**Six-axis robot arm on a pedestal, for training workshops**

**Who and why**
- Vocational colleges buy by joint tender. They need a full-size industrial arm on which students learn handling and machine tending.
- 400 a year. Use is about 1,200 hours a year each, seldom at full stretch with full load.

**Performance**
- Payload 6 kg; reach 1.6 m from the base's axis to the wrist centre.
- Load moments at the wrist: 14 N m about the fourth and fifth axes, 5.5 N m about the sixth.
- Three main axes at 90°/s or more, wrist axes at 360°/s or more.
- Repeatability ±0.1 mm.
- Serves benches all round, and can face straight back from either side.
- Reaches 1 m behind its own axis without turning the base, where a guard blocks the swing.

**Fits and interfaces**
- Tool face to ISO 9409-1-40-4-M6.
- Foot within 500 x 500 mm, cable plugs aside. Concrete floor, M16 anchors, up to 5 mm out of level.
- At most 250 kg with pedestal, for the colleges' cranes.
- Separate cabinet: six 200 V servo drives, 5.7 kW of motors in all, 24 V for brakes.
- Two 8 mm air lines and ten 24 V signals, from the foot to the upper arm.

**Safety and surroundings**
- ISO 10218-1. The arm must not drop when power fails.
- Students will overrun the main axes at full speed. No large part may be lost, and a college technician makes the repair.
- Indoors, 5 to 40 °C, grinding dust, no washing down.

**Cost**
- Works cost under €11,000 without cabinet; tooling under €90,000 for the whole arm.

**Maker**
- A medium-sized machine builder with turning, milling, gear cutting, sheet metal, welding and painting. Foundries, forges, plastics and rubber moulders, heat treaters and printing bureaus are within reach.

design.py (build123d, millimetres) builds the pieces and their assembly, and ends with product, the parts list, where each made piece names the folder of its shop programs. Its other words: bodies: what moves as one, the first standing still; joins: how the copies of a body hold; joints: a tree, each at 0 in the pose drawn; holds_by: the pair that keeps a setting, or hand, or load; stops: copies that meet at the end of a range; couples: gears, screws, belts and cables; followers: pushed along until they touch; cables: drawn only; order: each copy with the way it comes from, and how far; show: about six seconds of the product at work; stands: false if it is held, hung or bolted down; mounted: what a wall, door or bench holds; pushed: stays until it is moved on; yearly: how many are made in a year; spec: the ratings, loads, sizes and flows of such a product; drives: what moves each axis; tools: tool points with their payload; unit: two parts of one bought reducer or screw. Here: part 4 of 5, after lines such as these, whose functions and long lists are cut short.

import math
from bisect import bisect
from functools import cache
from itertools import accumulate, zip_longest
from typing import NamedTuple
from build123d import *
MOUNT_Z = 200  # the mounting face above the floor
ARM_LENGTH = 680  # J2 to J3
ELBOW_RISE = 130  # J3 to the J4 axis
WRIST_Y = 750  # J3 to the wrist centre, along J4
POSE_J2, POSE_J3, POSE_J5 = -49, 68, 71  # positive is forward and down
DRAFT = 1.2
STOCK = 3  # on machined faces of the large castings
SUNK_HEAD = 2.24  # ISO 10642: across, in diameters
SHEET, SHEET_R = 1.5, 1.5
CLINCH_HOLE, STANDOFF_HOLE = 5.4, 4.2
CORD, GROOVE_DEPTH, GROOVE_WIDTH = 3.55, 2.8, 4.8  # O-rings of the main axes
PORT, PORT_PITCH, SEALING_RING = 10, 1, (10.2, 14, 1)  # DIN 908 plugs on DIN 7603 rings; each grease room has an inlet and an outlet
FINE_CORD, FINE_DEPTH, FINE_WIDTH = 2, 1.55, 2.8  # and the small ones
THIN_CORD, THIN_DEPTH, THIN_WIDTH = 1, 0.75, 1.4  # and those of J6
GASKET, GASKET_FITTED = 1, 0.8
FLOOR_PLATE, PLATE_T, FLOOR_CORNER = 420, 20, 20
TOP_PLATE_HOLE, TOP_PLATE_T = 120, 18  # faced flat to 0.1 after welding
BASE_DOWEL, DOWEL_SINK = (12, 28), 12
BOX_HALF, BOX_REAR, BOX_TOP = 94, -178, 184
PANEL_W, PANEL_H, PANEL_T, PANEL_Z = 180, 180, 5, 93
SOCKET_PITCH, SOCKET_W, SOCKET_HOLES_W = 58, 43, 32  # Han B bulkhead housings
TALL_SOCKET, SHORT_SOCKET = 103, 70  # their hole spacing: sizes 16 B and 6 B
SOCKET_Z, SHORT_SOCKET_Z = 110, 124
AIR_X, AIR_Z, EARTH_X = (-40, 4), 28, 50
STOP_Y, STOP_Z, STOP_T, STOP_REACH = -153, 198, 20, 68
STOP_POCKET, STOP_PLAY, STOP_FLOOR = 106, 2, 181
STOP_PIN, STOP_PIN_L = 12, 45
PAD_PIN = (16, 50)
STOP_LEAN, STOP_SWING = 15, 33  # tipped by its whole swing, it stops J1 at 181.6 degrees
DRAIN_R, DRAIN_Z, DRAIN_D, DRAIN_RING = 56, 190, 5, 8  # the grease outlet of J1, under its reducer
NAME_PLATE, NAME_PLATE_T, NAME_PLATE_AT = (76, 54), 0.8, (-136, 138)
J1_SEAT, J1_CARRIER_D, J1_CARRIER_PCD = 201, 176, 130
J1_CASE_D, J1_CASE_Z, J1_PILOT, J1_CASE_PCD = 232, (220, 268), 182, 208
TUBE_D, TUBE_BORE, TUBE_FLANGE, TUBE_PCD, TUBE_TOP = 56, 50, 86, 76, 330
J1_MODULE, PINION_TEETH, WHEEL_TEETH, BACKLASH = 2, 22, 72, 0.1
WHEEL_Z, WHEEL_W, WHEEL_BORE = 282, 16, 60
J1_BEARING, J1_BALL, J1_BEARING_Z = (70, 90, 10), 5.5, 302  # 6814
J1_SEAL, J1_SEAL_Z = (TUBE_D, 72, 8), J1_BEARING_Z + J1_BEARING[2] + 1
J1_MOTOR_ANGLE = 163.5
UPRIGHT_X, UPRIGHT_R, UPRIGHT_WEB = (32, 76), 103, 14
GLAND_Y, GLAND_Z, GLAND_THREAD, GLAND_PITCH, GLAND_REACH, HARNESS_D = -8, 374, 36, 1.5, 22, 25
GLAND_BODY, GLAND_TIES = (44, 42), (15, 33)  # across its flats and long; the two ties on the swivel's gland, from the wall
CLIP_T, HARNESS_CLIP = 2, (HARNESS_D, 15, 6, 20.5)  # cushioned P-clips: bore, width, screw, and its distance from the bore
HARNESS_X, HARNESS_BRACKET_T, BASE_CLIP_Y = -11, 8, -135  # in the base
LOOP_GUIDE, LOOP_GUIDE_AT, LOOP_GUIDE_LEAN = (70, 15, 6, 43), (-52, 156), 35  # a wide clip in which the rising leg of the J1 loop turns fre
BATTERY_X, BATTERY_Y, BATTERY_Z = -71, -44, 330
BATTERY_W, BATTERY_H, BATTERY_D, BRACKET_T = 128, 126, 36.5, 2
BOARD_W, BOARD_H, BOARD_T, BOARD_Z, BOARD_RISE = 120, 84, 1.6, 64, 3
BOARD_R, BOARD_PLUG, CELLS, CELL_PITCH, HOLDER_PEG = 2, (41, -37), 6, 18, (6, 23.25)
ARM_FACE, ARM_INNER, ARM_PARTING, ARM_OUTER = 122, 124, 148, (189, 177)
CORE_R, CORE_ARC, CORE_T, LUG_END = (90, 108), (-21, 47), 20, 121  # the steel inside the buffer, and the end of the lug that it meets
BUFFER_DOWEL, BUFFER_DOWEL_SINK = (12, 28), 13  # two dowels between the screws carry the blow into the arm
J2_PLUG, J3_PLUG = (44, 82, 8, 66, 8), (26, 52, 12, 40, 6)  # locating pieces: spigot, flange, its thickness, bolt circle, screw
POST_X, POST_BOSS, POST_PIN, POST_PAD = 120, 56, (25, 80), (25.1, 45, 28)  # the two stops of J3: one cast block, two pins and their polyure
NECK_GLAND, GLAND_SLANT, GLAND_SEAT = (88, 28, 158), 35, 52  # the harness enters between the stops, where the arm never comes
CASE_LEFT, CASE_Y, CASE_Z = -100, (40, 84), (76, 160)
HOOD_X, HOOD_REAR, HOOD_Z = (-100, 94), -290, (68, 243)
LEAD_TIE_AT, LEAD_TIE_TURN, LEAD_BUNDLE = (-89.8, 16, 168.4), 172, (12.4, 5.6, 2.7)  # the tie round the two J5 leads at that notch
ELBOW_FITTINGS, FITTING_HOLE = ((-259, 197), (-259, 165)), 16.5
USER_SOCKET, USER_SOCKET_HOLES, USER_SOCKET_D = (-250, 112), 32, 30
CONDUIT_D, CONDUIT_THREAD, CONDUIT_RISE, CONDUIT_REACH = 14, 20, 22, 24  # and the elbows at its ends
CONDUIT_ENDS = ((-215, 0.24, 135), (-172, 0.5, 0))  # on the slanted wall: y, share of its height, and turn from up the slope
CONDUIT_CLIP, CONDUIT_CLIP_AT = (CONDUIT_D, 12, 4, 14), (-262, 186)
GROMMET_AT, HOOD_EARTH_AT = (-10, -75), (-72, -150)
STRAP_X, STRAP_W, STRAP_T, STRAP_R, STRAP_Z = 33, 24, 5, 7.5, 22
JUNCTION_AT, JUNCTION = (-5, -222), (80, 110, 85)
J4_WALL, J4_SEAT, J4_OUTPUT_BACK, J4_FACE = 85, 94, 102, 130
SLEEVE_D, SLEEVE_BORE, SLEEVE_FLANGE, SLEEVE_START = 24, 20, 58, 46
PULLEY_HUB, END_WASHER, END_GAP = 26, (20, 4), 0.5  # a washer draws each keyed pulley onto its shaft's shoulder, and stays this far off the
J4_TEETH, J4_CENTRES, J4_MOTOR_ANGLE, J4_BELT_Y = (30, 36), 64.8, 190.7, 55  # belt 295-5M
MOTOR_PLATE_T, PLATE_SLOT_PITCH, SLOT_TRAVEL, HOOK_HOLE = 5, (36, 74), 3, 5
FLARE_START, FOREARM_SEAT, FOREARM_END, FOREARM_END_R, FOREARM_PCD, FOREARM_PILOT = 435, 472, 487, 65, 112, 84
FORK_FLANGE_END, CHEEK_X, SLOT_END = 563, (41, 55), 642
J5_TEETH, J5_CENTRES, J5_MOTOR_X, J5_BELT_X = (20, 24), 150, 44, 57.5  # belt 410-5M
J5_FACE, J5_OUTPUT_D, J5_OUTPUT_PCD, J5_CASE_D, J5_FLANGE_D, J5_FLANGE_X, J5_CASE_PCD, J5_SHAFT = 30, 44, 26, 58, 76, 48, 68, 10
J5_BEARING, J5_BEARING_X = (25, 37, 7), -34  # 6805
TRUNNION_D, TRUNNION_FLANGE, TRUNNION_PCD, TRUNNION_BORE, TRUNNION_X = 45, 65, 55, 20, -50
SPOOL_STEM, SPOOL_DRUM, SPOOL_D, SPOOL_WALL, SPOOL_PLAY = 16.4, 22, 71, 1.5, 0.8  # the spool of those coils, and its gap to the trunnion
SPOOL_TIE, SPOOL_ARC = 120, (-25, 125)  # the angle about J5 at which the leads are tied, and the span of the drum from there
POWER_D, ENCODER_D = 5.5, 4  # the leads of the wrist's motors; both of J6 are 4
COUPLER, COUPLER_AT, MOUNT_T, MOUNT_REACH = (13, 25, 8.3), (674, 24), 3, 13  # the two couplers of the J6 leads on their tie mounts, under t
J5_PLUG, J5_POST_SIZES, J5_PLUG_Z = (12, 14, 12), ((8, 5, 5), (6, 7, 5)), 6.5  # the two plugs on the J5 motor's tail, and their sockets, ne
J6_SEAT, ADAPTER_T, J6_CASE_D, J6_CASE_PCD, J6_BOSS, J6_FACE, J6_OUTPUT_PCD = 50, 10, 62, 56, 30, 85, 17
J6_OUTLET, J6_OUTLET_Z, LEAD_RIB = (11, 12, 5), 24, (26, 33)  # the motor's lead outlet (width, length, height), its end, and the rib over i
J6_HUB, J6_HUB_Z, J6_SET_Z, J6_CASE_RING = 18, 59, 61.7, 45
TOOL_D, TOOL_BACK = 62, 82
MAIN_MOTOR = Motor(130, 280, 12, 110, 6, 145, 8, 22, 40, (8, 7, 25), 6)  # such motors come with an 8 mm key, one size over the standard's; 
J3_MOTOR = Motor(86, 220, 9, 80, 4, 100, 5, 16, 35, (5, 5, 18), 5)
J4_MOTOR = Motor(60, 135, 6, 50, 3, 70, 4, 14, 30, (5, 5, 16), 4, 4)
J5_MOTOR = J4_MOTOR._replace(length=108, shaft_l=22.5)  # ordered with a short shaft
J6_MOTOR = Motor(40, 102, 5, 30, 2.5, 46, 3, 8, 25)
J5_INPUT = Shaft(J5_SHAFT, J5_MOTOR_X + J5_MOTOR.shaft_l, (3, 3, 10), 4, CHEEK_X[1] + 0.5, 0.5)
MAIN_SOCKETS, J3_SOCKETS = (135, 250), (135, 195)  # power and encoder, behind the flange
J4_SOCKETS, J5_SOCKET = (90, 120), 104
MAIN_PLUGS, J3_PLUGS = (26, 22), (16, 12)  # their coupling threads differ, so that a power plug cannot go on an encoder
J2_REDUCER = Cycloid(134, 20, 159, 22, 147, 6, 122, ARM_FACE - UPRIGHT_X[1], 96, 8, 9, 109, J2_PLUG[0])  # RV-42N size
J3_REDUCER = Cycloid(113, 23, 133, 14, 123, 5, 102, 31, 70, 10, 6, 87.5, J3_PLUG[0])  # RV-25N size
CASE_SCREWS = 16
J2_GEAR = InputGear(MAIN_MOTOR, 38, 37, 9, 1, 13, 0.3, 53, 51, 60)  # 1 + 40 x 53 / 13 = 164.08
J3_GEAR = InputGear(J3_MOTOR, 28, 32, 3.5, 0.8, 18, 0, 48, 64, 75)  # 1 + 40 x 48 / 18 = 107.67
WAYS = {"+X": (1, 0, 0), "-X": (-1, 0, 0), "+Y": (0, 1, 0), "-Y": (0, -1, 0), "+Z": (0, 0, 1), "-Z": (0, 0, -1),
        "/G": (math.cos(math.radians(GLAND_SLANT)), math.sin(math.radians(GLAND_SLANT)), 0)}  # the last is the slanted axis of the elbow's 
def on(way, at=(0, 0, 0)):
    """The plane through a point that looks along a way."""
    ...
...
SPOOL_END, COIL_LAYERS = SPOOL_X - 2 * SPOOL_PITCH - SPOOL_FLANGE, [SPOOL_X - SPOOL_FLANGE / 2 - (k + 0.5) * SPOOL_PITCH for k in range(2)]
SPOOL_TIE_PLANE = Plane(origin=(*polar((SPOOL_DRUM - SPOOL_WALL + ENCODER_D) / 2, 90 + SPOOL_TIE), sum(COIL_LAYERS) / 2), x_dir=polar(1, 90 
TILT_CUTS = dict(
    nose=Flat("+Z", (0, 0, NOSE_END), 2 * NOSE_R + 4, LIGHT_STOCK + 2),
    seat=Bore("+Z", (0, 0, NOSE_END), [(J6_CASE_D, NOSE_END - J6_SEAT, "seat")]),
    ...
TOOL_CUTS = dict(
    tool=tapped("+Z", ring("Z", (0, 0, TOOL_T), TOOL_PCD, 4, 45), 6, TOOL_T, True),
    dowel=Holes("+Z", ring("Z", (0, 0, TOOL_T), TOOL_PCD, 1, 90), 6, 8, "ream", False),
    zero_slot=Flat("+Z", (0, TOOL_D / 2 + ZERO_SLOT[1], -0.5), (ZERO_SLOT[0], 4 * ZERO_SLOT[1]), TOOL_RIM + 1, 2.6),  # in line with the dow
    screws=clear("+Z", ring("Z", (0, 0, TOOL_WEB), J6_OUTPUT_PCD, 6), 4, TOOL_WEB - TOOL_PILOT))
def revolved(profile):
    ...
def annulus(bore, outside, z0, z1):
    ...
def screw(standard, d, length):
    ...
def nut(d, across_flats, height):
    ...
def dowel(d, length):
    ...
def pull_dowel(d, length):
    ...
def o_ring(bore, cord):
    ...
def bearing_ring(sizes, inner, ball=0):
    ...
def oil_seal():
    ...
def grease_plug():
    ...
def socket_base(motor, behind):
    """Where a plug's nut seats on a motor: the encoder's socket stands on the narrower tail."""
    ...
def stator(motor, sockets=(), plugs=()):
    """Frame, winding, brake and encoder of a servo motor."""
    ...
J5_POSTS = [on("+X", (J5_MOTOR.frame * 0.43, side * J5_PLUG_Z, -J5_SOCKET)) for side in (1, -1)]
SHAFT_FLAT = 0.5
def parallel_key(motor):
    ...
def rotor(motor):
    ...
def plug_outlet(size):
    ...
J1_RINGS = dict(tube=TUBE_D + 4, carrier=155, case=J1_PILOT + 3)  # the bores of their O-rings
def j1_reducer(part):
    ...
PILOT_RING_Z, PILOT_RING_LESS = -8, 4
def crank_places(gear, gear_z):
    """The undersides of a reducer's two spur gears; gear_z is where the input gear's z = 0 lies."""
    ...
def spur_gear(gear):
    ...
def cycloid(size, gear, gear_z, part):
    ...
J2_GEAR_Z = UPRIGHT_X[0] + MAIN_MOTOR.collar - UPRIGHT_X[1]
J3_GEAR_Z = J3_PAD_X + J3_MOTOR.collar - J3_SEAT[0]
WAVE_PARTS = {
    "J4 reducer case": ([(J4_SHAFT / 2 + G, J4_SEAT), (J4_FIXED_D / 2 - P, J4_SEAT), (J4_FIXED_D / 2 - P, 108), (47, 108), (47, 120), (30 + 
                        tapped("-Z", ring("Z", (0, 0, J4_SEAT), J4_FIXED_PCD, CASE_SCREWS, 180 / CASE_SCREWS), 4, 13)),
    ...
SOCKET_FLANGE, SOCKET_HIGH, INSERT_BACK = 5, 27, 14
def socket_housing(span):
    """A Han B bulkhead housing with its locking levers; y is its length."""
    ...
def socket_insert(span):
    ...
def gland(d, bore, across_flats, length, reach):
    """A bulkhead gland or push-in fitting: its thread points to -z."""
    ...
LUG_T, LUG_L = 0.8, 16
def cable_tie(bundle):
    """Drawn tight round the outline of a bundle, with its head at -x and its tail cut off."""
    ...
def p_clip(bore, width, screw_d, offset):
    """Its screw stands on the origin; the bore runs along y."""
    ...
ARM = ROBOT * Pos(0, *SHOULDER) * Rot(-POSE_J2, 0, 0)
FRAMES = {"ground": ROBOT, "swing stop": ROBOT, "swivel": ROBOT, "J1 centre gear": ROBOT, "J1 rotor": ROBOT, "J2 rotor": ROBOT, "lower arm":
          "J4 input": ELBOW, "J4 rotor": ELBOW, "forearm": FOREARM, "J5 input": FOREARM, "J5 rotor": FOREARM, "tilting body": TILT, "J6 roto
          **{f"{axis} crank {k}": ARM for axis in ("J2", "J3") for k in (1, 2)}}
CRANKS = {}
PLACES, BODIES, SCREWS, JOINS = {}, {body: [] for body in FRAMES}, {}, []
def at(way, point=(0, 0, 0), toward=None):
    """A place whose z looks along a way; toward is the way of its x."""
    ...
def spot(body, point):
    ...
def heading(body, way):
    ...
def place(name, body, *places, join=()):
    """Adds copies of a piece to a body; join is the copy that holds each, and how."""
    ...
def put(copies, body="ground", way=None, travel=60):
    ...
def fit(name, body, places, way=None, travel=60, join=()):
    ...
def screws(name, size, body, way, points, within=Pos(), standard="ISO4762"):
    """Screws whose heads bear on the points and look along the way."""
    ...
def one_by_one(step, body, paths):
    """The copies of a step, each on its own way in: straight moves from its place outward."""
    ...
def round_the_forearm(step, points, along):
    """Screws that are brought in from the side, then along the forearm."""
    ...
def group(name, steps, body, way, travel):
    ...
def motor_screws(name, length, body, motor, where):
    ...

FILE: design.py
def motor_unit(size, body, turning, where, socket=0):
    return put(place(size + " motor stator", body, where * Rot(0, 0, socket)) + place(size + " motor rotor", turning, where))


def plug_steps(size, body, motor, sockets, where, toward):
    """The power plug and the encoder plug of a motor."""
    way = tuple((where * Pos(1, 0, 0)).position - where.position)
    return [fit(f"{size} {kind} plug", body, where * at("+X", socket_base(motor, behind), toward), way, 20) for kind, behind in zip(("motor", "encoder"), sockets)]


def bulkhead(name, nut_name, body, places, wall, travel):
    """Fittings through a wall, each with its lock nut behind."""
    way = (places[0] * Pos(0, 0, 1)).position - places[0].position
    return [fit(name, body, places, tuple(way), travel), fit(nut_name, body, [p * at("-Z", (0, 0, -wall)) for p in places], tuple(-way), travel)]


def grease_plug_steps(body, way, point):
    return [fit("Sealing ring", body, at(way, point), way, 12), fit("Grease plug", body, at(way, point) * Pos(0, 0, SEALING_RING[2]), way, 20)]


def keyed_motor(axis, size, motor, body, where, way):
    """A motor with its key, input gear, end screw and O-ring, built aside and slid in."""
    turning, across, along = axis + " rotor", *(tuple((where * Pos(*v)).position - where.position) for v in ((1, 0, 0), (0, 0, 1)))
    steps = [motor_unit(size, body, turning, where), fit(size + " motor key", turning, where, across, 15),
             fit(size + " motor O-ring", body, where * Pos(0, 0, FINE_DEPTH / 2), along)]
    shoulder = where * Pos(0, 0, motor.collar)
    if axis == "J1":
        steps += [fit("J1 pinion", turning, shoulder, along), fit("Pinion washer", turning, shoulder * Pos(0, 0, PINION_SEAT), along, 20),
                  screws("Pinion screw", (6, 20), turning, "+Z", [(0, 0, PINION_SEAT + WASHER_T)], shoulder)]
    else:
        gear, length = (J2_GEAR, 40) if axis == "J2" else (J3_GEAR, 60)
        steps += [fit(axis + " input gear", turning, shoulder, along), screws(axis + " gear screw", (motor.end_screw, length), turning, "+Z", [(0, 0, gear.end)], shoulder)]
    return group(axis + " motor", steps, body, way, 130) + [motor_screws(size + " motor screw", 25 if size == "Main" else 20, body, motor, where)]


def cycloid_unit(axis, size, gear, gear_z, body, where, face_ring_at, length):
    """A reducer with its two spur gears, the O-ring on its pilot, its case screws and the O-ring in its output face."""
    output = ARM.inverse() * FRAMES[body] * where * Rot(0, 0, face_ring_at)
    parts = place(axis + " reducer case", body, where) + place(axis + " reducer output", "lower arm", output)
    for k, crank in enumerate(crank_places(gear, gear_z)):
        sun = SUN_PHASE[axis] - face_ring_at - 180 * k
        CRANKS[f"{axis} crank {k + 1}"] = (output * Pos(crank)).position
        parts += place(axis + " reducer spur gear", f"{axis} crank {k + 1}", output * Pos(crank) * Rot(0, 0, 180 * (k + 1) + (180 - sun * gear.teeth) / gear.spur_teeth))
    steps = [put(parts), {"put": place(axis + " pilot O-ring", body, where * Pos(0, 0, PILOT_RING_Z)), "in_place": "opened"}]
    return [*group(axis + " reducer", steps, body, "+X", 60), screws(axis + " case screw", (size.case_screw, length), body, "+Z", ring("Z", (0, 0, size.flange_t), size.case_pcd, CASE_SCREWS), where),
            fit(axis + " face O-ring", "lower arm", at("+X", (ARM_FACE - GROOVE_DEPTH / 2, 0, 0 if axis == "J2" else ARM_LENGTH)), "+X", 10)]


def arm_joint(axis, z, size, plug, length):
    """The locating piece centres the arm on a reducer's output before their screws go in."""
    cuts, floor = axis.lower(), (ARM_FLOOR, 0, z)
    where = at("+X", floor) * Rot(0, 0, 30 if size.output_count == 6 else 20)
    steps = [fit(axis + " locating piece", "lower arm", where), {"put": place(axis + " locating O-ring", "lower arm", where * Pos(0, 0, -PLUG_GROOVE - FINE_WIDTH / 2)), "in_place": "opened"}]
    return [*group(axis + " locating piece", steps, "lower arm", "+X", 80), screws(axis + " locating screw", (plug[4], length), "lower arm", "+Z", plug_holes(plug).points, where),
            screws(axis + " output screw", (size.output_screw, 30), "lower arm", "+X", ARM_CUTS[cuts + "_screws"].points), *grease_plug_steps("lower arm", "+X", (ARM_FLOOR + plug[2], 0, z))]


def keyed_pulley(name, key, body, shaft, where, flange_way="+Z"):
    """A key, the pulley against its shaft's shoulder, and the end washer with its screw."""
    across, along = (tuple((where * Pos(*v)).position - where.position) for v in ((1, 0, 0), (0, 0, 1)))
    washer, sunk = where * Pos(0, 0, shaft.shaft_l + END_GAP), (END_WASHER_SINK - SUNK_HEAD * shaft.end_screw) / 2
    return [fit(key, body, where, across, 15), fit(name, body, where * at(flange_way, (0, 0, PULLEY_RISE[shaft])), along, 40), fit("End washer", body, washer, along, 15),
            screws("End screw", (shaft.end_screw, 12), body, "+Z", [(0, 0, END_WASHER[1] - sunk)], washer, "ISO10642")]


def belt_motor(axis, body, where, motor, socket):
    """A motor on its plate with its pulley, built aside, slid in and screwed down."""
    turning, along = axis + " rotor", tuple((where * Pos(0, 0, 1)).position - where.position)
    return [motor_unit(axis, body, turning, where, socket), fit("Motor plate", body, where, along), motor_screws("Belt motor screw", 10, body, motor, where),
            *keyed_pulley(axis + " motor pulley", "Belt motor key", turning, motor, where)]


J1_UNIT = Pos(0, 0, J1_SEAT)
J1_MOTOR, J2_MOTOR, J3_MOTOR_AT = at("-Z", J1_PAD, "-X"), at("+X", J2_PAD, "+Z"), at("+X", J3_MOTOR_PAD, "+Y")
SUN_PHASE = {"J2": 90, "J3": 0}  # where the first tooth of each input gear points in its reducer
PINION_PHASE = 180 - J1_MOTOR_ANGLE  # the wheel stands so that its teeth fall between the pinion's
WHEEL = Rot(0, 0, J1_MOTOR_ANGLE + 180 / WHEEL_TEETH - PINION_PHASE * PINION_TEETH / WHEEL_TEETH)
BUFFER = at("-X", (ARM_INNER, 0, 0), "-Y")
BATTERY = Pos(BATTERY_X, BATTERY_Y, BATTERY_Z)
STOP = at("-Y", (0, STOP_Y + (STOP_T + STOP_PLAY) / 2 - 0.05, STOP_Z)) * Rot(0, 0, -STOP_LEAN)
J4_MOTOR_PLACE = at("+Y", lifted([J4_PLATE_AT], "-Y", MOTOR_PLATE_T)[0], "-X")
J5_MOTOR_PLACE = at("+X", J5_PLATE_AT, "-Y")
J4_PULLEY = at("-Y", (0, J4_PULLEY_Y, ELBOW_RISE))
J5_UNIT = at("+X", (0, WRIST_Y, 0))
COVERS = [at(way, (side * CHEEK_X[1], WRIST_Y, 0)) for side, way in ((1, "+X"), (-1, "-X"))]
TRUNNION, SPOOL = at("+X", (TRUNNION_X, WRIST_Y, 0)), at("+X", toward="-Z")
TOOL = Pos(0, 0, TOOL_BACK)
ROOT_SCREWS = [(at("+Y") * Pos(p)).position for p in lifted(FOREARM_CUTS["root_screws"].points, "-Z", J4_FACE - J4_OUTPUT_BACK)]
CONDUIT_ELBOWS = [seat.location * Rot(0, 0, end[2]) for seat, end in zip(CONDUIT_SEATS, CONDUIT_ENDS)]
EARTH_LUG = at("+Z", HOOD_EARTH + Vector(0, 0, SHEET), "-Y")
TIE_MOUNTS = [at("-X", p, way) for p, way in zip(COUPLER_SCREWS, ("+Z", "-Z"))]
TUBE_SCREWS, FORK_SCREWS = lifted(NECK_CUTS["tube_screws"].points, "-Y", FOREARM_END - FOREARM_SEAT), NECK_CUTS["fork_screws"].points
TAB_WAYS = [[(0, 6, 0), Vector(WAYS[way]) * 20, (0, -70, 0)] for x, z, way in HOOD_TABS + FLOOR_TABS]

PEDESTAL_STEPS = [
    fit("Floor plate", "ground", Pos(0, 0, -MOUNT_Z)),
    fit("Column", "ground", Pos(0, 0, PLATE_T - MOUNT_Z), "+Z", join=("Floor plate-1", "weld")),  # MAG fillet welds all round
    fit("Top plate", "ground", Pos(0, 0, -TOP_PLATE_T), "+Z", join=("Column-1", "weld")),
    fit("Anchor", "ground", [Pos(p.X, p.Y, -MOUNT_Z) for p in ANCHORS], "+Z"),
    fit("Anchor washer", "ground", [Pos(p.X, p.Y, PLATE_T - MOUNT_Z) for p in ANCHORS], "+Z", 40),
    fit("Anchor nut", "ground", [Pos(p.X, p.Y, PLATE_T + 3 - MOUNT_Z) for p in ANCHORS], "+Z", 40),
    fit("Base dowel", "ground", [Pos(x, y, -DOWEL_SINK) for x, y in DOWELS], "+Z", 30, ("Top plate-1", "press"))]

TURRET_STEPS = [
    put(place("J1 reducer carrier", "ground", J1_UNIT) + place("J1 reducer case", "swivel", J1_UNIT) + place("J1 reducer input", "J1 centre gear", J1_UNIT * WHEEL)),
    fit("Tube O-ring", "ground", Pos(0, 0, J1_SEAT + FINE_DEPTH / 2), "-Z", 10),
    fit("Cable tube", "ground", J1_UNIT, "-Z", 140),
    screws("Tube screw", (4, 8), "ground", "-Z", TUBE_HOLES.points, J1_UNIT),
    fit("Centre wheel", "J1 centre gear", Pos(0, 0, WHEEL_Z) * WHEEL, "+Z"),
    screws("Wheel screw", (5, 16), "J1 centre gear", "+Z", WHEEL_HOLES.points, Pos(0, 0, WHEEL_Z) * WHEEL),
    put(place("J1 bearing inner", "J1 centre gear", Pos(0, 0, J1_BEARING_Z), join=("Centre wheel-1", "press")) + place("J1 bearing outer", "swivel", Pos(0, 0, J1_BEARING_Z)), "swivel", "+Z", 40),
    fit("J1 case O-ring", "swivel", Pos(0, 0, SWIVEL_LOW - GROOVE_DEPTH / 2), "+Z", 70),
    *group("swivel", [fit("Swivel", "swivel", Pos()), fit("Oil seal", "swivel", Pos(0, 0, J1_SEAL_Z), "-Z", 90, ("Swivel-1", "press"))], "swivel", "+Z", 100),
    fit("Cable liner", "ground", Pos(0, 0, TUBE_TOP), "+Z", LINER_L + 20, ("Cable tube-1", "press")),
    screws("J1 case screw", (8, 80), "swivel", "-Z", lifted(SWIVEL_CUTS["case_screws"].points, "-Z", J1_CASE_Z[1] - J1_CASE_Z[0])),
    fit("J1 carrier O-ring", "ground", Pos(0, 0, J1_SEAT + GROOVE_DEPTH / 2), "-Z", 20),
    *group("base", [fit("Base", "ground", Pos()), fit("Drain O-ring", "ground", Pos(DRAIN_SEAT) * Pos(0, 0, FINE_DEPTH / 2), "+Z", 10), *grease_plug_steps("ground", "-X", DRAIN_PLUG_AT)], "ground", "-Z", 60),
    screws("J1 carrier screw", (10, 35), "ground", "-Z", BASE_CUTS["carrier_screws"].points)]

BASE_STEPS = [
    *group("turret", TURRET_STEPS, "ground", "+Z", 60),
    fit("Base washer", "ground", [Pos(p) for p in BASE_CUTS["bolts"].points], "+Z", 10),
    screws("Base bolt", (16, 40), "ground", "+Z", lifted(BASE_CUTS["bolts"].points, "+Z", 3)),
    fit("Stop pad", "ground", [at("+Y", (p.X, STOP_Y - STOP_T / 2, p.Z)) for p in PAD_PINS], "+Z", 50),
    fit("Swing stop", "swing stop", STOP, "+Z", 60),
    fit("Stop washer", "ground", STOP * Pos(0, 0, STOP_T), "+Z", 60),
    fit("Stop pin", "ground", at("+Y", STOP_PIVOT), "-Y", 50, ("Base-1", "press")),
    fit("Pad pin", "ground", [at("+Y", p) for p in PAD_PINS], "-Y", 55, ("Base-1", "press")),
    fit("Name plate", "ground", Pos(-BOX_HALF, NAME_PLATE_AT[0], -STOCK) * Rot(0, DRAFT, 0) * at("-X", (0, 0, NAME_PLATE_AT[1])), "-X", 10, ("Base-1", "glue")),
    *group("connector panel", [
        fit("Connector panel", "ground", Pos()),
        fit("Harness bracket", "ground", Pos(), "+Y", 20, ("Connector panel-1", "weld")),
        fit("Harness clip", "ground", at("+X", BASE_CLIP, "-Z"), "+X", 20),
        fit("Loop guide", "ground", at("+X", GUIDE_SCREW, "+Z") * Rot(0, 0, LOOP_GUIDE_LEAN), "+X", 20),
        screws("Clip screw", (6, 10), "ground", "+X", lifted(BRACKET_TAP.points, "+X", CLIP_T)),
        *bulkhead("Air inlet", "Air inlet nut", "ground", [at("-Y", (x, PANEL_FACE, AIR_Z)) for x in AIR_X], PANEL_T, 25),
        screws("Earth screw", (8, 16), "ground", "-Y", EARTH_STUD),
        fit("Earth nut", "ground", at("+Y", (EARTH_X, BOX_REAR, AIR_Z)), "+Y", 20)], "ground", "-Y", 70),  # bedded in liquid gasket
    screws("Panel screw", (4, 10), "ground", "-Y", lifted(PANEL_SCREWS, "-Y", PANEL_T)),
    *[put(place(kind + " connector", "ground", at("-Y", (x, PANEL_FACE, z))) + place(kind + " connector insert", "ground", at("-Y", (x, PANEL_FACE, z))), "ground", "-Y", 30)
      for kind, (x, z, span) in zip(("Short", "Tall", "Tall"), SOCKETS)],
    screws("Connector screw", (4, 10), "ground", "-Y", lifted(SOCKET_SCREWS, "-Y", SOCKET_FLANGE))]

SWIVEL_STEPS = [
    *bulkhead("Harness gland", "Harness gland nut", "swivel", [at("+X", SWIVEL_CUTS["gland"].at)], UPRIGHT_WEB, 45),
    {"put": place("Gland tie", "swivel", *[at("+X", SWIVEL_CUTS["gland"].at, "-Z") * Pos(0, 0, z) for z in GLAND_TIES], join=("Harness gland-1", "tie")), "in_place": "tied"},
    *keyed_motor("J1", "Main", MAIN_MOTOR, "swivel", J1_MOTOR, "+Z"),
    *grease_plug_steps("swivel", "-Y", J1_PLUG_AT), *grease_plug_steps("swivel", "+X", J1_VENT_AT), *grease_plug_steps("swivel", "+Y", J2_PLUG_AT),
    *group("battery bracket", [
        fit("Battery bracket", "swivel", BATTERY),
        fit("Board standoff", "swivel", [BATTERY * at("-Y", p) for p in BOARD_SCREWS], "+Y", 15, ("Battery bracket-1", "press")),
        fit("Cover standoff", "swivel", [BATTERY * at("-Y", p) for p in BATTERY_LID_SCREWS], "+Y", 35, ("Battery bracket-1", "press"))], "swivel", "-Y", 90),
    screws("Bracket screw", (5, 10), "swivel", "+Z", lifted(BATTERY_FEET, "+Z", BRACKET_T)),
    fit("Battery board", "swivel", BATTERY * at("-Y", (0, -BRACKET_T - BOARD_RISE, BOARD_Z)), "-Y", 40),
    screws("Board screw", (3, 6), "swivel", "-Y", lifted(BOARD_SCREWS, "-Y", BRACKET_T + BOARD_RISE + BOARD_T), BATTERY),
    fit("Battery cover", "swivel", BATTERY, "-Y", 50),
    screws("Battery cover screw", (3, 10), "swivel", "-Y", lifted(BATTERY_LID_SCREWS, "-Y", BATTERY_D), BATTERY),
    *cycloid_unit("J2", J2_REDUCER, J2_GEAR, J2_GEAR_Z, "swivel", at("+X", J2_SEAT), -POSE_J2, 35),
    *group("lower arm", [
        fit("Lower arm", "lower arm", Pos()),
        fit("Buffer dowel", "lower arm", [at("-X", p) for p in lifted(BUFFER_DOWELS, "+X", BUFFER_DOWEL_SINK)], "-X", 30, ("Lower arm-1", "press")),
        *group("buffer", [fit("Buffer core", "lower arm", BUFFER), fit("Buffer", "lower arm", BUFFER, "-X", 30, ("Buffer core-1", "overmould"))], "lower arm", "-X", 20),  # vulcanised round its core, not slid on
        screws("Buffer screw", (6, 30), "lower arm", "-X", lifted(BUFFER_SCREWS, "-X", CORE_T)),
        fit("Harness clip", "lower arm", [at("+X", p) for p in ARM_CLIPS], "+X", 60),
        screws("Clip screw", (6, 10), "lower arm", "+X", lifted(ARM_CLIPS, "+X", CLIP_T))], "lower arm", "+X", 80),
    *arm_joint("J2", 0, J2_REDUCER, J2_PLUG, 20),
    *keyed_motor("J2", "Main", MAIN_MOTOR, "swivel", J2_MOTOR, "-X"),
    *plug_steps("Main", "swivel", MAIN_MOTOR, MAIN_SOCKETS, J1_MOTOR, "+Z"),
    *plug_steps("Main", "swivel", MAIN_MOTOR, MAIN_SOCKETS, J2_MOTOR, "+Z")]

ELBOW_STEPS = [
    *group("elbow housing", [
        fit("Elbow housing", "elbow", Pos()),
        *cycloid_unit("J3", J3_REDUCER, J3_GEAR, J3_GEAR_Z, "elbow", at("+X", J3_SEAT), POSE_J3, 25),
        *grease_plug_steps("elbow", "-X", J3_PLUG_AT),
        fit("Harness gland", "elbow", at("/G", NECK_GLAND), "/G", 40),
        fit("Elbow stop pin", "elbow", [at("-X", p) for p in lifted(POSTS, "+X", POST_PAD[2])], "+X", 60, ("Elbow housing-1", "glue")),
        *[fit("Elbow stop pad", "elbow", at("+X", p), "+X", 35, (f"Elbow stop pin-{k + 1}", "glue")) for k, p in enumerate(POSTS)]], "elbow", "-X", 60),
    *arm_joint("J3", ARM_LENGTH, J3_REDUCER, J3_PLUG, 25),
    *keyed_motor("J3", "J3", J3_MOTOR, "elbow", J3_MOTOR_AT, "-X"),
    *plug_steps("J3", "elbow", J3_MOTOR, J3_SOCKETS, J3_MOTOR_AT, "+Y"),
    *group("forearm", [
        put(place("J4 reducer case", "elbow", J4_AXIS.location) + place("J4 reducer output", "forearm", at("+Y")) + place("J4 wave generator", "J4 input", J4_AXIS.location)),
        fit("Cable sleeve", "forearm", at("+Y", (0, SLEEVE_START, 0)), "+Y", 100, ("J4 reducer output-1", "press")),
        fit("Forearm tube", "forearm", at("+Y"), "+Y", 30),
        screws("Forearm screw", (4, 40), "forearm", "-Y", ROOT_SCREWS)], "elbow", "+Y", 90),
    screws("J4 case screw", (4, 20), "elbow", "-Y", ELBOW_CUTS["j4_screws"].points),
    fit("J4 hollow pulley", "J4 input", J4_PULLEY, "-Y", 120),
    screws("J4 pulley screw", (3, 10), "J4 input", "+Z", J4_PULLEY_HOLES.points, J4_PULLEY),
    # The belt is laid in the case first; the motor's pulley enters its loop with the open end foremost.
    {"put": place("J4 belt", "elbow", at("+Y", (0, J4_BELT_Y, ELBOW_RISE)) * Rot(0, 0, -J4_MOTOR_ANGLE)), "in_place": "wound"},
    *group("J4 motor", belt_motor("J4", "elbow", J4_MOTOR_PLACE, J4_MOTOR, 90), "elbow", "-Y", 120),
    screws("Motor plate screw", (4, 12), "elbow", "-Y", lifted(ELBOW_CUTS["plate_screws"].points, "-Y", MOTOR_PLATE_T)),
    *group("pulley guard", [fit("Pulley guard", "elbow", at("-Y", GUARD_SEAT)), fit("Grommet", "elbow", at("-Y", GUARD_SEAT), "+Y", 20)], "elbow", "-Y", 120),
    screws("Guard screw", (4, 8), "elbow", "-Y", lifted(ELBOW_CUTS["guard_screws"].points, "-Y", SHEET)),
    fit("Wrist neck", "forearm", Pos(), "+Y", 30),
    *round_the_forearm(screws("Neck screw", (6, 30), "forearm", "-Y", TUBE_SCREWS), TUBE_SCREWS, -32),
    fit("Wrist dowel", "forearm", [at("+Y", p) for p in lifted(NECK_CUTS["dowels"].points, "-Y", 9)], "+Y", 20, ("Wrist neck-1", "press"))]

J6_SET_SCREW = (3, 5)
SCREWS["J6 set screw"] = ("ISO4026", *J6_SET_SCREW)
WRIST_STEPS = [
    fit("Wrist fork", "forearm", Pos()),
    fit("Tilt body", "tilting body", Pos(), "+Z", 130),
    put(place("J5 reducer case", "forearm", J5_UNIT) + place("J5 reducer output", "tilting body", at("+X")) + place("J5 wave generator", "J5 input", J5_UNIT), "forearm", "+X", 50),
    screws("J5 case screw", (4, 16), "forearm", "+X", lifted(FORK_CUTS["reducer_screws"].points, "+X", CHEEK_X[1] - J5_FLANGE_X)),
    screws("J5 output screw", (4, 12), "tilting body", "-X", TILT_CUTS["j5_screws"].points),
    fit("Spool ring", "tilting body", SPOOL, "-X", 60, ("Tilt body-1", "glue")),  # with retaining compound

    put(place("J5 bearing inner", "forearm", J5_UNIT * Pos(0, 0, J5_BEARING_X)) + place("J5 bearing outer", "tilting body", at("+X", (J5_BEARING_X, 0, 0)), join=("Tilt body-1", "press")), "forearm", "-X", 60),
    *group("trunnion", [fit("Trunnion", "forearm", TRUNNION), fit("V-ring", "forearm", TRUNNION * Pos(0, 0, V_RING_BACK), "+X", 20, ("Trunnion-1", "press"))], "forearm", "-X", 50),
    screws("Trunnion screw", (4, 12), "forearm", "-Z", TRUNNION_HOLES.points, TRUNNION, "ISO7380"),
    # The wave generator is set on the motor's shaft in the open, and the rest of the gear goes over it.
    # The motor's leads are threaded out through the trunnion first, and drawn on as the motor slides in; their contacts go into the couplers once the spool is on.
    *group("J6 drive", [
        motor_unit("J6", "tilting body", "J6 rotor", Pos(0, 0, J6_SEAT), 180),
        fit("J6 motor O-ring", "tilting body", Pos(0, 0, J6_SEAT + THIN_DEPTH / 2), "+Z", 30),
        fit("J6 adapter", "tilting body", Pos(0, 0, J6_SEAT), "+Z", 40),
        motor_screws("J6 motor screw", 10, "tilting body", J6_MOTOR, Pos(0, 0, J6_SEAT)),
        fit("J6 wave generator", "J6 rotor", Pos(), "+Z", 30),
        *[fit("J6 set screw", "J6 rotor", at(way, lifted([(0, 0, J6_SET_Z)], way, J6_MOTOR.shaft / 2 - flat + J6_SET_SCREW[1])[0]), way, 30) for way, flat in (("+X", SHAFT_FLAT), ("+Y", 0))],
        fit("J6 case O-ring", "tilting body", Pos(0, 0, J6_SEAT + ADAPTER_T + THIN_DEPTH / 2), "+Z", 30),
        put(place("J6 reducer case", "tilting body") + place("J6 reducer output", "flange"), "flange", "+Z", 40)], "flange", "+Z", 150),
    screws("J6 case screw", (3, 35), "tilting body", "+Z", WAVE_PARTS["J6 reducer case"][1].points),
    fit("Lead spool", "tilting body", SPOOL, "-X", 50, ("Spool ring-1", "snap")),
    {"put": place("Spool tie", "tilting body", SPOOL * SPOOL_TIE_PLANE.location, join=("Lead spool-1", "tie")), "in_place": "tied"},
    fit("Tool flange", "flange", TOOL, "+Z", 20),
    screws("Flange screw", (4, 12), "flange", "+Z", TOOL_CUTS["screws"].points, TOOL),
    *group("J5 motor", belt_motor("J5", "forearm", J5_MOTOR_PLACE, J5_MOTOR, 180), "forearm", "+X", 150),
    *keyed_pulley("J5 pulley", "J5 input key", "J5 input", J5_INPUT, J5_UNIT, "-Z"),
    {"put": place("J5 belt", "forearm", at("+X", (J5_BELT_X, WRIST_Y, 0), "-Y")), "in_place": "wound"},
    screws("Motor plate screw", (4, 12), "forearm", "+X", lifted(FORK_CUTS["plate_screws"].points, "+X", MOTOR_PLATE_T))]


def coupler_steps(k, mount, way):
    steps = [fit("Coupler clip", "forearm", mount), fit("J6 coupler", "forearm", mount * Pos(MOUNT_REACH, 0, MOUNT_T), way, 30, (f"Coupler clip-{k}", "tie"))]
    return group(f"J6 coupler {k}", steps, "forearm", "-X", 20)


def cover_steps(seat, way):
    cover = seat * Pos(0, 0, GASKET_FITTED)
    return [fit("Cover gasket", "forearm", seat, way, 40), fit("Wrist cover", "forearm", cover, way, 40), screws("Cover screw", (4, 16), "forearm", "+Z", COVER_CUTS["screws"].points, cover)]


# Once the wrist is on the forearm, its leads are plugged in on the open left side; then it is shut.
WIRING_STEPS = [
    *[fit(f"J5 {kind} plug", "forearm", J5_MOTOR_PLACE * Rot(0, 0, 180) * post.location, "+Y", 12, ("J5 motor stator-1", "snap")) for kind, post in zip(("motor", "encoder"), J5_POSTS)],
    *coupler_steps(1, TIE_MOUNTS[0], "+Y"), *coupler_steps(2, TIE_MOUNTS[1], "-Y"),
    screws("Coupler screw", (4, 10), "forearm", "-X", lifted(COUPLER_SCREWS, "-X", MOUNT_T)),
    *cover_steps(COVERS[0], "+X"), *cover_steps(COVERS[1], "-X")]

HOOD_STEPS = [
    fit("Hood", "elbow", Pos()),
    fit("Hood floor", "elbow", Pos(), "-Z", 120, ("Hood-1", "weld")),  # spot welds along both laps
    *one_by_one(fit("Clinch nut", "elbow", [at("+Y", p) for p in lifted(LID_SCREWS[:len(HOOD_TABS)], "+Y", SHEET)], join=("Hood-1", "press")), "elbow", TAB_WAYS),
    *one_by_one(fit("Clinch nut", "elbow", [at("+Y", p) for p in lifted(LID_SCREWS[len(HOOD_TABS):], "+Y", SHEET)], join=("Hood floor-1", "press")), "elbow", TAB_WAYS[len(HOOD_TABS):]),
    *one_by_one(fit("Clinch nut", "elbow", at("+Z", STRAP_TOP + Vector(0, 0, SHEET)), join=("Hood floor-1", "press")), "elbow", [[(0, 0, 10), (0, 140, 0)]]),
    *one_by_one(fit("Clinch nut", "elbow", at("-X", CONDUIT_SCREW - Vector(SHEET, 0, 0)), join=("Hood-1", "press")), "elbow", [[(-40, 0, 0), (0, -70, 0)]]),
    fit("Grommet", "elbow", Pos(*GROMMET_AT, HOOD_Z[0]), "-Z", 30),
    *bulkhead("Conduit gland", "Conduit gland nut", "elbow", CONDUIT_ELBOWS, SHEET, 20),
    fit("Conduit clip", "elbow", at("+X", CONDUIT_SCREW, "+Z"), "+X", 20),
    screws("Conduit clip screw", (4, 8), "elbow", "+X", lifted([CONDUIT_SCREW], "+X", CLIP_T)),
    screws("Hood earth screw", (5, 10), "elbow", "-Z", [HOOD_EARTH]),
    fit("Earth lug", "elbow", EARTH_LUG, "+Z", 15),
    fit("Hood earth nut", "elbow", EARTH_LUG * Pos(0, 0, LUG_T), "+Z", 15),
    *bulkhead("Air elbow", "Air elbow nut", "elbow", [at("-X", (HOOD_X[0], *p)) * Rot(0, 0, 30) for p in ELBOW_FITTINGS], SHEET, 20),
    fit("User socket", "elbow", at("-X", (HOOD_X[0], *USER_SOCKET)), "-X", 25),
    screws("Socket screw", (3, 10), "elbow", "-X", lifted(USER_SOCKET_SCREWS, "-X", 3)),
    fit("Socket nut", "elbow", [at("+X", p) for p in lifted(USER_SOCKET_SCREWS, "+X", SHEET)], "+X", 15),
    *one_by_one(fit("Junction box", "elbow", Pos(*JUNCTION_AT, HOOD_Z[0] + SHEET)), "elbow", [[(0, 0, 24), (0, -200, 0)]]),
    screws("Junction box screw", (4, 10), "elbow", "-Z", JUNCTION_SCREWS)]

ORDER = [
    *PEDESTAL_STEPS, *BASE_STEPS, *SWIVEL_STEPS, *ELBOW_STEPS,
    *group("wrist", WRIST_STEPS, "forearm", "+Y", 40),
    *round_the_forearm(screws("Fork screw", (5, 20), "forearm", "-Y", FORK_SCREWS), FORK_SCREWS, -52),
    *WIRING_STEPS,
    {"put": place("Lead tie", "elbow", at("+Y", LEAD_TIE_AT) * Rot(0, 0, LEAD_TIE_TURN)), "in_place": "tied"},
    fit("Hood strap", "elbow", Pos(), "-Y", 30),
    screws("Strap screw", (5, 16), "elbow", "-Y", lifted(ELBOW_CUTS["strap_screw"].points, "-Y", STRAP_T)),
    *group("hood", HOOD_STEPS, "elbow", "-Y", 160),
    screws("Hood screw", (5, 10), "elbow", "-Y", lifted(BRIDGE_SCREWS, "-Y", SHEET)),
    screws("Hood floor screw", (4, 10), "elbow", "-Z", lifted([STRAP_TOP], "-Z", STRAP_T)),
    fit("Hood lid", "elbow", Pos(), "-Y", 20),
    screws("Lid screw", (4, 6), "elbow", "-Y", lifted(LID_SCREWS, "-Y", SHEET), standard="ISO7380")]


def copies(name, piece=None):
    piece = piece or screw(*SCREWS[name])
    return [piece.moved(where) for where in PLACES[name]]


# ================================================================ cables
BEND, FLEX_BEND = 3.1, 3.6  # least bend radius, in diameters: where a cable lies still, and in the loop that J3 flexes


def rounded(d, *corners, bend=BEND):
    """Points and headings along a way whose corners are bent to the cable's least radius."""
    points = [Vector(p) for p in corners]
    ways = [(b - a).normalized() for a, b in zip(points, points[1:])]
    marks = [(points[0], ways[0])]
    for corner, before, after in zip(points[1:], ways, ways[1:]):
        half = math.radians(before.get_angle(after)) / 2
        leg, bulge = bend * d * math.tan(half), bend * d * (1 / math.cos(half) - 1)
        marks += [(corner - before * leg, before), (corner + (after - before).normalized() * bulge, (before + after).normalized()), (corner + after * leg, after)]
    return marks + [(points[-1], ways[-1])]


def beside(marks, offset):
    """The way of a lead that is tied along another cable; offset is where it lies at that cable's end."""
    offset, last, out = Vector(offset), marks[-1][1], []
    for point, way in marks[::-1]:
        offset -= (way + last) * (offset.dot(way) / (1 + way.dot(last)))
        out, last = [(point + offset, way), *out], way
    return out


def cable(d, finish, *stretches):
    """A stretch is a body, and either the corners of the cable's way on it or a list of its points and headings."""
    through = []
    for body, *points in stretches:
        through += [[body, spot(body, p), heading(body, tuple(way))] for p, way in (points[0] if len(points) == 1 else rounded(d, *points))]
    return {"d": d, "finish": finish, "through": through}


def outlet(where, motor, behind, size, way, by=0):
    """A point on the line along which a lead leaves its elbow plug."""
    return (where * at("+X", socket_base(motor, behind), way) * Pos(plug_outlet(size) + Vector(by, 0, 0))).position


INSERTS = PANEL_FACE + INSERT_BACK
GREY, ORANGE, GREEN, BLUE, DARK = "#c4c6c8 plastic", "#d98a3a rubber", "#8fa89a rubber", "#3f7fd0 plastic", "black rubber"
EARTH_GREEN = "#b7c22c rubber"
JUNCTION_FRONT, JUNCTION_TOP = JUNCTION_AT[1] + JUNCTION[1] / 2, HOOD_Z[0] + SHEET + JUNCTION[2]
JUNCTION_LEFT, JUNCTION_RIGHT = (JUNCTION_AT[0] + side * JUNCTION[0] / 2 for side in (-1, 1))
POWER, ENCODER = 0, 1  # a motor's two sockets
IN_TUBE, TUBE_FOOT, TUBE_MIDDLE = Vector(-6, GLAND_Y), J1_SEAT - TUBE_FLANGE_T, 290
# The slack loop of J1 lies loose in the base: down to the left, round the front, then up from the right through its guide to the tube. Its two legs pass 30 apart, and the leads along them 18.
BASE_LOOP = rounded(HARNESS_D, (HARNESS_X, INSERTS, SOCKET_Z), (HARNESS_X, -77, SOCKET_Z), (-119, -19, 47), (-85, 90, 12), (31, 114, 82), (136, 19, -1), (54, -114, 84),
                    IN_TUBE + (0, 0, 149), IN_TUBE + (0, 0, TUBE_FOOT))


def j1_lead(d, finish, socket, offset, *corners):
    """From a connector's back, along the harness round its loop and up the tube, then by its corners on the swivel."""
    start = [(Vector(socket[0], y, socket[1]), Vector(0, 1, 0)) for y in (INSERTS, BASE_CLIP_Y - 10)]
    return cable(d, finish, ("ground", start + beside(BASE_LOOP, offset)[2:]), ("swivel", IN_TUBE + (*offset, TUBE_MIDDLE), IN_TUBE + (*offset, corners[0]), *corners[1:]))


def to_plug(d, where, k):
    return [outlet(where, MAIN_MOTOR, MAIN_SOCKETS[k], MAIN_PLUGS[k], "+Z", by) for by in (BEND * d + 4, 0)]


def j3_lead(d, finish, x, k, z):
    end = outlet(J3_MOTOR_AT, J3_MOTOR, J3_SOCKETS[k], J3_PLUGS[k], "+Y")
    return cable(d, finish, ("elbow", (x, JUNCTION_FRONT, 100), (x, GROMMET_AT[1], 100), (x, GROMMET_AT[1], z), (end.X, end.Y, z), end))


def j4_lead(d, x, behind, z):
    socket = Vector(J4_MOTOR_AT[0], CASE_Y[0] - MOTOR_PLATE_T - behind, ELBOW_RISE + J4_MOTOR_AT[1] + J4_MOTOR.frame / 2 + 1)
    return cable(d, DARK, ("elbow", (x, JUNCTION_FRONT - 10, JUNCTION_TOP), (x, JUNCTION_FRONT - 10, z), (socket.X, socket.Y, z), socket))


CHANNEL_Z = 34  # the wrist's leads pass the J5 motor above (power) and below (encoders)


def j5_lead(d, finish, side, x, z, *corners):
    """Round the bridge's end, through the J4 sleeve, past the J5 motor and back to its plug."""
    plug, high = Vector(-CHEEK_X[1] - 11, J5_MOTOR_Y + 34.5, side * (J5_PLUG_Z + J5_PLUG[0] / 2)), side * CHANNEL_Z
    return cable(d, finish, ("elbow", *corners, (x, corners[-1][1], ELBOW_RISE + z), (x, SLEEVE_START + 4, ELBOW_RISE + z)),
                 ("forearm", (-12, 400, side * 12), (-12, 500, side * 12), (-20, 564, high), (-20, 594, high), (plug.X, 594, high), (plug.X, plug.Y, high), plug))


def on_coupler(side, along):
    return Vector(COUPLER_X, COUPLER_AT[0] + along, side * COUPLER_AT[1])


def j6_lead(finish, side, x, z):
    """Straight through the J4 sleeve and past the J5 motor to its coupler."""
    high, end = side * CHANNEL_Z, -COUPLER[1] / 2
    return cable(ENCODER_D, finish, ("elbow", (x - 14, JUNCTION_FRONT, ELBOW_RISE + z), (x - 14, -110, ELBOW_RISE + z), (x, -30, ELBOW_RISE + z), (x, SLEEVE_START + 4, ELBOW_RISE + z)),
                 ("forearm", (4, 400, side * 19), (4, 500, side * 19), (-4, 564, high), (-4, 620, high), (-58.5, 620, high), (-58.5, 640, high), on_coupler(side, end - 6), on_coupler(side, end)))


COIL_R, COIL_LEAD_ON = ((SPOOL_DRUM + ENCODER_D) / 2, 30), 10  # a coil's inner and outer radius, and the degrees that its lead lies on the drum before the tie


def j6_coil(finish, side, layer, leaves, low, *corners):
    """One of the J6 motor's own leads: down its side to a height, by its corners through the spool's stem to the tie, and round a flat spiral, which it leaves at an angle for its coupler."""
    (inner, outer), tied = COIL_R, SPOOL_TIE - 90 - POSE_J5
    mark = lambda r, angle, y=0, growth=0: (Vector(layer, y, 0) + Vector(0, *polar(r, angle)), Vector(0, *polar(1, angle + 90 - math.degrees(growth / r))))
    start, (on_drum, way) = Vector(-(J6_MOTOR.frame + J6_OUTLET[2]) / 2, side * (ENCODER_D + 1) / 2, J6_OUTLET_Z), mark(inner, SPOOL_TIE - COIL_LEAD_ON)
    held = rounded(ENCODER_D, start, (start.X, start.Y, low), *corners, on_drum - way * 8, on_drum) + [mark(inner, SPOOL_TIE)]
    count, growth = round((leaves - tied) / 30), (outer - inner) / math.radians(leaves - tied)
    coil = [mark(inner + (outer - inner) * k / count, tied + (leaves - tied) * k / count, WRIST_Y, growth) for k in range(1, count + 1)]
    (last, onward), plug = coil.pop(), on_coupler(side, COUPLER[1] / 2)
    return cable(ENCODER_D, finish, ("tilting body", held), ("forearm", coil), ("forearm", last, last + onward * COUPLER_AT[1], (layer, plug.Y + 17, plug.Z), plug + (0, 4, 0), plug))


def on_elbow(where, along, rise=CONDUIT_RISE):
    return (where * Pos(along, 0, rise)).position


NECK_AXIS = on("/G", NECK_GLAND)
CONDUIT_X = HOOD_X[1] + CLIP_T + CONDUIT_D / 2
# Loops and coils are free all along; their points are given on the nearest link
CABLES = [
    # The sleeved harness of J3 to J6, with the user's wires and two air tubes. It is held by the base's clip, the swivel's gland, the arm's two clips and the elbow's gland.
    # From the base's clip to the swivel's gland it is free for 1.02 m, so J1 twists it by under 180 degrees a metre.
    # At the elbow it crosses the arm's plane between the two stops, and arches over the hub, outside all that the arm sweeps.
    # That loop is free for 0.75 m, so that it bends on 3.5 diameters or more over the whole range of J3.
    cable(HARNESS_D, GREY, ("ground", BASE_LOOP),
          ("swivel", IN_TUBE + (0, 0, TUBE_MIDDLE), IN_TUBE + (0, 0, GLAND_Z), (190, GLAND_Y, GLAND_Z), (320, -10, 175), (320, 100, 205)),
          ("lower arm", (200, 0, 15), (ARM_FLOOR + CLIP_RISE, 0, 72), (ARM_FLOOR + CLIP_RISE, 0, ARM_LENGTH - 72), (186, 0, ARM_LENGTH - 32)),
          ("elbow", rounded(HARNESS_D, (218, -10, 0), (310, -115, 35), (400, 0, 130), NECK_AXIS.offset(230).origin, NECK_AXIS.origin, bend=FLEX_BEND)[:-1]),
          ("elbow", NECK_AXIS.offset(GLAND_BODY[1]).origin, NECK_AXIS.offset(-78).origin, (24, -78, NECK_GLAND[2]), (20, -146, 130), (20, JUNCTION_FRONT, 130))),
    # The leads of J1 and J2 and of the battery are tied along the harness, and share its loop; the ties are left out
    j1_lead(10, DARK, (11, 106), (-3, 17.5), 362, (-4, 75, 350), (-10, 112, 334), (-192, 112, 334), (-192, 60, 360), *to_plug(10, J1_MOTOR, POWER)),
    j1_lead(6, GREEN, (SOCKET_PITCH - 8, 90), (-11.5, 11), 358, (-18, 70, 345), (-19, 101, 345), (-205, 101, 350), (-222, 20, 400), (-215, 20, 485), *to_plug(6, J1_MOTOR, ENCODER)),
    j1_lead(10, DARK, (11, 124), (8, 16), 322, (10, 66, 400), (12, 70, 512), (12, 125, 512), *to_plug(10, J2_MOTOR, POWER)),
    j1_lead(6, GREEN, (SOCKET_PITCH - 8, 140), (17, 19), 334, (24, 45, 360), (24, 84, 420), (0, 84, 490), (-5, 125, 495), (-125, 128, 500), *to_plug(6, J2_MOTOR, ENCODER)),
    j1_lead(4, "red rubber", (SOCKET_PITCH - 8, 76), (-14, 4), BATTERY_Z + LEAD_Z, *[(BATTERY * Pos(x, y, LEAD_Z)).position for x, y in ((80, -2), (80, -24.5), (BOARD_PLUG[0], -24.5), (BOARD_PLUG[0], -11))]),
    cable(4, EARTH_GREEN, ("ground", (EARTH_X, BOX_REAR + 11, AIR_Z), (EARTH_X, -145, AIR_Z), (6, -145, 73), (6, INSERTS, 73))),
    cable(3.5, EARTH_GREEN, ("elbow", (EARTH_LUG * Pos(LUG_L, 0, 2.5)).position, (EARTH_LUG * Pos(40, 0, 2.5)).position, (JUNCTION_LEFT, HOOD_EARTH_AT[1] - 40, 82))),
    j3_lead(7, DARK, GROMMET_AT[0] + 4, POWER, 54),
    j3_lead(5, DARK, GROMMET_AT[0] - 4, ENCODER, 47),
    j4_lead(POWER_D, -30, J4_SOCKETS[0], 190),
    j4_lead(ENCODER_D, -38, J4_SOCKETS[1], 172),
    # The leads of J5 and J6 twist together along the forearm, from the junction box to the wrist.
    j5_lead(POWER_D, ORANGE, 1, -5.5, 2, (-38, -205, JUNCTION_TOP), (-38, -205, 175), (-93, -110, 168), (-93, 42, 168), (-93, 28, 216), (-5.5, 21, 216)),
    j5_lead(ENCODER_D, DARK, -1, 6.5, -2, (-30, -190, JUNCTION_TOP), (-30, -190, 182), (-85, -110, 176), (-86, 52, 167), (-86, 30, 226), (6.5, 21, 226)),
    j6_lead(ORANGE, 1, 1, 5),
    j6_lead(DARK, -1, -1, -5),
    # From the motor to the spool's tie the leads turn with the tilting body. Each coil has 0.33 m of lead or more, which winds and unwinds by half a turn and does not twist.
    j6_coil(ORANGE, 1, COIL_LAYERS[0], 810, 1.5, (-37.5, 0.5, -5.5), (-44, 7, -4), (-53.5, 19, 1.5)),
    j6_coil(DARK, -1, COIL_LAYERS[1], 900, -1, (-40, -3.5, -3.5), (-49, 3.5, -6.5), (-58.5, 19.5, 1.5)),
    # The ends of the two air tubes, where they leave the harness's sleeve for their fittings.
    *[cable(8, BLUE, ("ground", (x, PANEL_FACE + 4, AIR_Z), (x, -150, AIR_Z), *way)) for x, way in zip(AIR_X, (((-36, -96, 90), (-49, -68, 90)), ((-18, -98, 80), (-46, -62, 78))))],
    *[cable(8, BLUE, ("elbow", (HOOD_X[0] + 2, y, z), (x, y, z), (x, -150, z / 2 + 82), (x, -85, NECK_GLAND[2]))) for (y, z), x in zip(ELBOW_FITTINGS, (28, 19))],
    # The conduit with the user's wires loops behind the hood, and keeps 10 from the arm's plane.
    cable(CONDUIT_D, DARK, ("elbow", on_elbow(CONDUIT_ELBOWS[0], 4), on_elbow(CONDUIT_ELBOWS[0], 80), (92, -322, 68), (94, -392, 186), (CONDUIT_X, -300, CONDUIT_CLIP_AT[1]),
                            (CONDUIT_X, CONDUIT_ENDS[1][0], CONDUIT_CLIP_AT[1]), on_elbow(CONDUIT_ELBOWS[1], CONDUIT_REACH + 11), on_elbow(CONDUIT_ELBOWS[1], 4))),
    cable(6, DARK, ("elbow", on_elbow(CONDUIT_ELBOWS[0], 0, 10), on_elbow(CONDUIT_ELBOWS[0], 0, -22), (JUNCTION_RIGHT, CONDUIT_ENDS[0][0], 98))),
    cable(6, DARK, ("elbow", on_elbow(CONDUIT_ELBOWS[1], 0, 10), on_elbow(CONDUIT_ELBOWS[1], 0, -30), (46, -190, 205), (-30, -236, 205), (-62, -236, 150), (-62, *USER_SOCKET), (HOOD_X[0] + 16, *USER_SOCKET))),
    # The chain of the socket's cap.
    cable(2, "nickel", ("elbow", (HOOD_X[0] - 23, *USER_SOCKET), (-122, -243, 94), (-110, -252, 86), (HOOD_X[0] - 6, USER_SOCKET[0] - USER_SOCKET_HOLES / 2, USER_SOCKET[1] - USER_SOCKET_HOLES / 2)))]


if __name__ == "__main__":
    assembly = Compound(children=[
        PLACES["Floor plate"][0] * make_floor_plate(),  # Floor plate-1
        PLACES["Column"][0] * make_column(),  # Column-1
        PLACES["Top plate"][0] * make_top_plate(),  # Top plate-1
        *copies("Anchor", revolved(broken([(0, 0), (8, 0), (8, 48, 1.5), (0, 48)]))),  # Anchor
        *copies("Anchor washer", revolved(annulus(17, 30, 0, 3))),  # Anchor washer
        *copies("Anchor nut", nut(16, 24, 14.8)),  # Anchor nut
        *copies("Base dowel", dowel(*BASE_DOWEL)),  # Base dowel
        PLACES["J1 reducer carrier"][0] * j1_reducer("carrier"),  # J1 reducer carrier-1
        PLACES["J1 reducer case"][0] * j1_reducer("case"),  # J1 reducer case-1
        PLACES["J1 reducer input"][0] * j1_reducer("input"),  # J1 reducer input-1
        PLACES["Tube O-ring"][0] * o_ring(J1_RINGS["tube"], FINE_CORD),  # Tube O-ring-1
        PLACES["Cable tube"][0] * make_cable_tube(),  # Cable tube-1
        *copies("Tube screw"),  # Tube screw
        PLACES["Centre wheel"][0] * make_centre_wheel(),  # Centre wheel-1
        *copies("Wheel screw"),  # Wheel screw
        PLACES["J1 bearing inner"][0] * bearing_ring(J1_BEARING, True, J1_BALL),  # J1 bearing inner-1
        PLACES["J1 bearing outer"][0] * bearing_ring(J1_BEARING, False, J1_BALL),  # J1 bearing outer-1
        PLACES["J1 case O-ring"][0] * o_ring(J1_RINGS["case"], CORD),  # J1 case O-ring-1
        PLACES["Swivel"][0] * make_swivel(),  # Swivel-1
        PLACES["Oil seal"][0] * oil_seal(),  # Oil seal-1
        PLACES["Cable liner"][0] * make_cable_liner(),  # Cable liner-1
        *copies("J1 case screw"),  # J1 case screw
        PLACES["J1 carrier O-ring"][0] * o_ring(J1_RINGS["carrier"], CORD),  # J1 carrier O-ring-1
        PLACES["Base"][0] * make_base(),  # Base-1
        PLACES["Drain O-ring"][0] * o_ring(DRAIN_RING, FINE_CORD),  # Drain O-ring-1
        *copies("J1 carrier screw"),  # J1 carrier screw
        *copies("Base washer", revolved(annulus(17, 30, 0, 3))),  # Base washer
        *copies("Base bolt"),  # Base bolt
        *copies("Stop pad", make_stop_pad()),  # Stop pad
        PLACES["Swing stop"][0] * make_swing_stop(),  # Swing stop-1
        PLACES["Stop washer"][0] * revolved(annulus(13, 24, 0, STOP_PLAY - 0.05)),  # Stop washer-1
        *copies("Stop pin", pull_dowel(STOP_PIN, STOP_PIN_L)),  # Stop pin
        *copies("Pad pin", pull_dowel(*PAD_PIN)),  # Pad pin
        PLACES["Name plate"][0] * make_name_plate(),  # Name plate-1
        PLACES["Connector panel"][0] * make_connector_panel(),  # Connector panel-1
        PLACES["Harness bracket"][0] * make_harness_bracket(),  # Harness bracket-1
        *copies("Harness clip", p_clip(*HARNESS_CLIP)),  # Harness clip
        PLACES["Loop guide"][0] * p_clip(*LOOP_GUIDE),  # Loop guide-1
        *copies("Clip screw"),  # Clip screw
        *copies("Air inlet", gland(14, 8.2, 17, 14, 14)),  # Air inlet
        *copies("Air inlet nut", nut(14, 17, 4)),  # Air inlet nut
        *copies("Earth screw"),  # Earth screw
        PLACES["Earth nut"][0] * nut(8, 13, 6.8),  # Earth nut-1
        *copies("Panel screw"),  # Panel screw
        PLACES["Short connector"][0] * socket_housing(SHORT_SOCKET),  # Short connector-1
        PLACES["Short connector insert"][0] * socket_insert(SHORT_SOCKET),  # Short connector insert-1
        *copies("Tall connector", socket_housing(TALL_SOCKET)),  # Tall connector
        *copies("Tall connector insert", socket_insert(TALL_SOCKET)),  # Tall connector insert
        *copies("Connector screw"),  # Connector screw
        *copies("Harness gland", gland(GLAND_THREAD, HARNESS_D + 0.5, *GLAND_BODY, GLAND_REACH)),  # Harness gland
        *copies("Harness gland nut", nut(GLAND_THREAD, GLAND_BODY[0], 6)),  # Harness gland nut
        *copies("Gland tie", cable_tie(disc(Plane.XY, GLAND_BODY[0] - 2))),  # Gland tie
        *copies("Main motor stator", stator(MAIN_MOTOR, MAIN_SOCKETS, MAIN_PLUGS)),  # Main motor stator
        *copies("Main motor rotor", rotor(MAIN_MOTOR)),  # Main motor rotor
        *copies("Main motor key", parallel_key(MAIN_MOTOR)),  # Main motor key
        *copies("Main motor O-ring", o_ring(MAIN_MOTOR.spigot, FINE_CORD)),  # Main motor O-ring
        PLACES["J1 pinion"][0] * make_j1_pinion(),  # J1 pinion-1
        PLACES["Pinion washer"][0] * make_pinion_washer(),  # Pinion washer-1
        *copies("Pinion screw"),  # Pinion screw

        *copies("Main motor screw"),  # Main motor screw
        *copies("Sealing ring", revolved(annulus(*SEALING_RING[:2], 0, SEALING_RING[2]))),  # Sealing ring
        *copies("Grease plug", grease_plug()),  # Grease plug
        PLACES["Battery bracket"][0] * make_battery_bracket(),  # Battery bracket-1
        *copies("Board standoff", revolved(annulus(3, STANDOFF_HOLE, 0, BRACKET_T + BOARD_RISE))),  # Board standoff
        *copies("Cover standoff", revolved(annulus(3, STANDOFF_HOLE, 0, BATTERY_D - SHEET))),  # Cover standoff
        *copies("Bracket screw"),  # Bracket screw
        PLACES["Battery board"][0] * make_battery_board(),  # Battery board-1
        *copies("Board screw"),  # Board screw
        PLACES["Battery cover"][0] * make_battery_cover(),  # Battery cover-1
        *copies("Battery cover screw"),  # Battery cover screw
        PLACES["J2 reducer case"][0] * cycloid(J2_REDUCER, J2_GEAR, J2_GEAR_Z, "case"),  # J2 reducer case-1
        PLACES["J2 reducer output"][0] * cycloid(J2_REDUCER, J2_GEAR, J2_GEAR_Z, "output"),  # J2 reducer output-1
        *copies("J2 reducer spur gear", spur_gear(J2_GEAR)),  # J2 reducer spur gear
        PLACES["J2 pilot O-ring"][0] * o_ring(J2_REDUCER.body - PILOT_RING_LESS, FINE_CORD),  # J2 pilot O-ring-1
        *copies("J2 case screw"),  # J2 case screw
        PLACES["J2 face O-ring"][0] * o_ring(J2_REDUCER.o_ring, CORD),  # J2 face O-ring-1
        PLACES["Lower arm"][0] * make_lower_arm(),  # Lower arm-1
        *copies("Buffer dowel", dowel(*BUFFER_DOWEL)),  # Buffer dowel
        PLACES["Buffer core"][0] * make_buffer_core(),  # Buffer core-1
        PLACES["Buffer"][0] * make_buffer(),  # Buffer-1
        *copies("Buffer screw"),  # Buffer screw
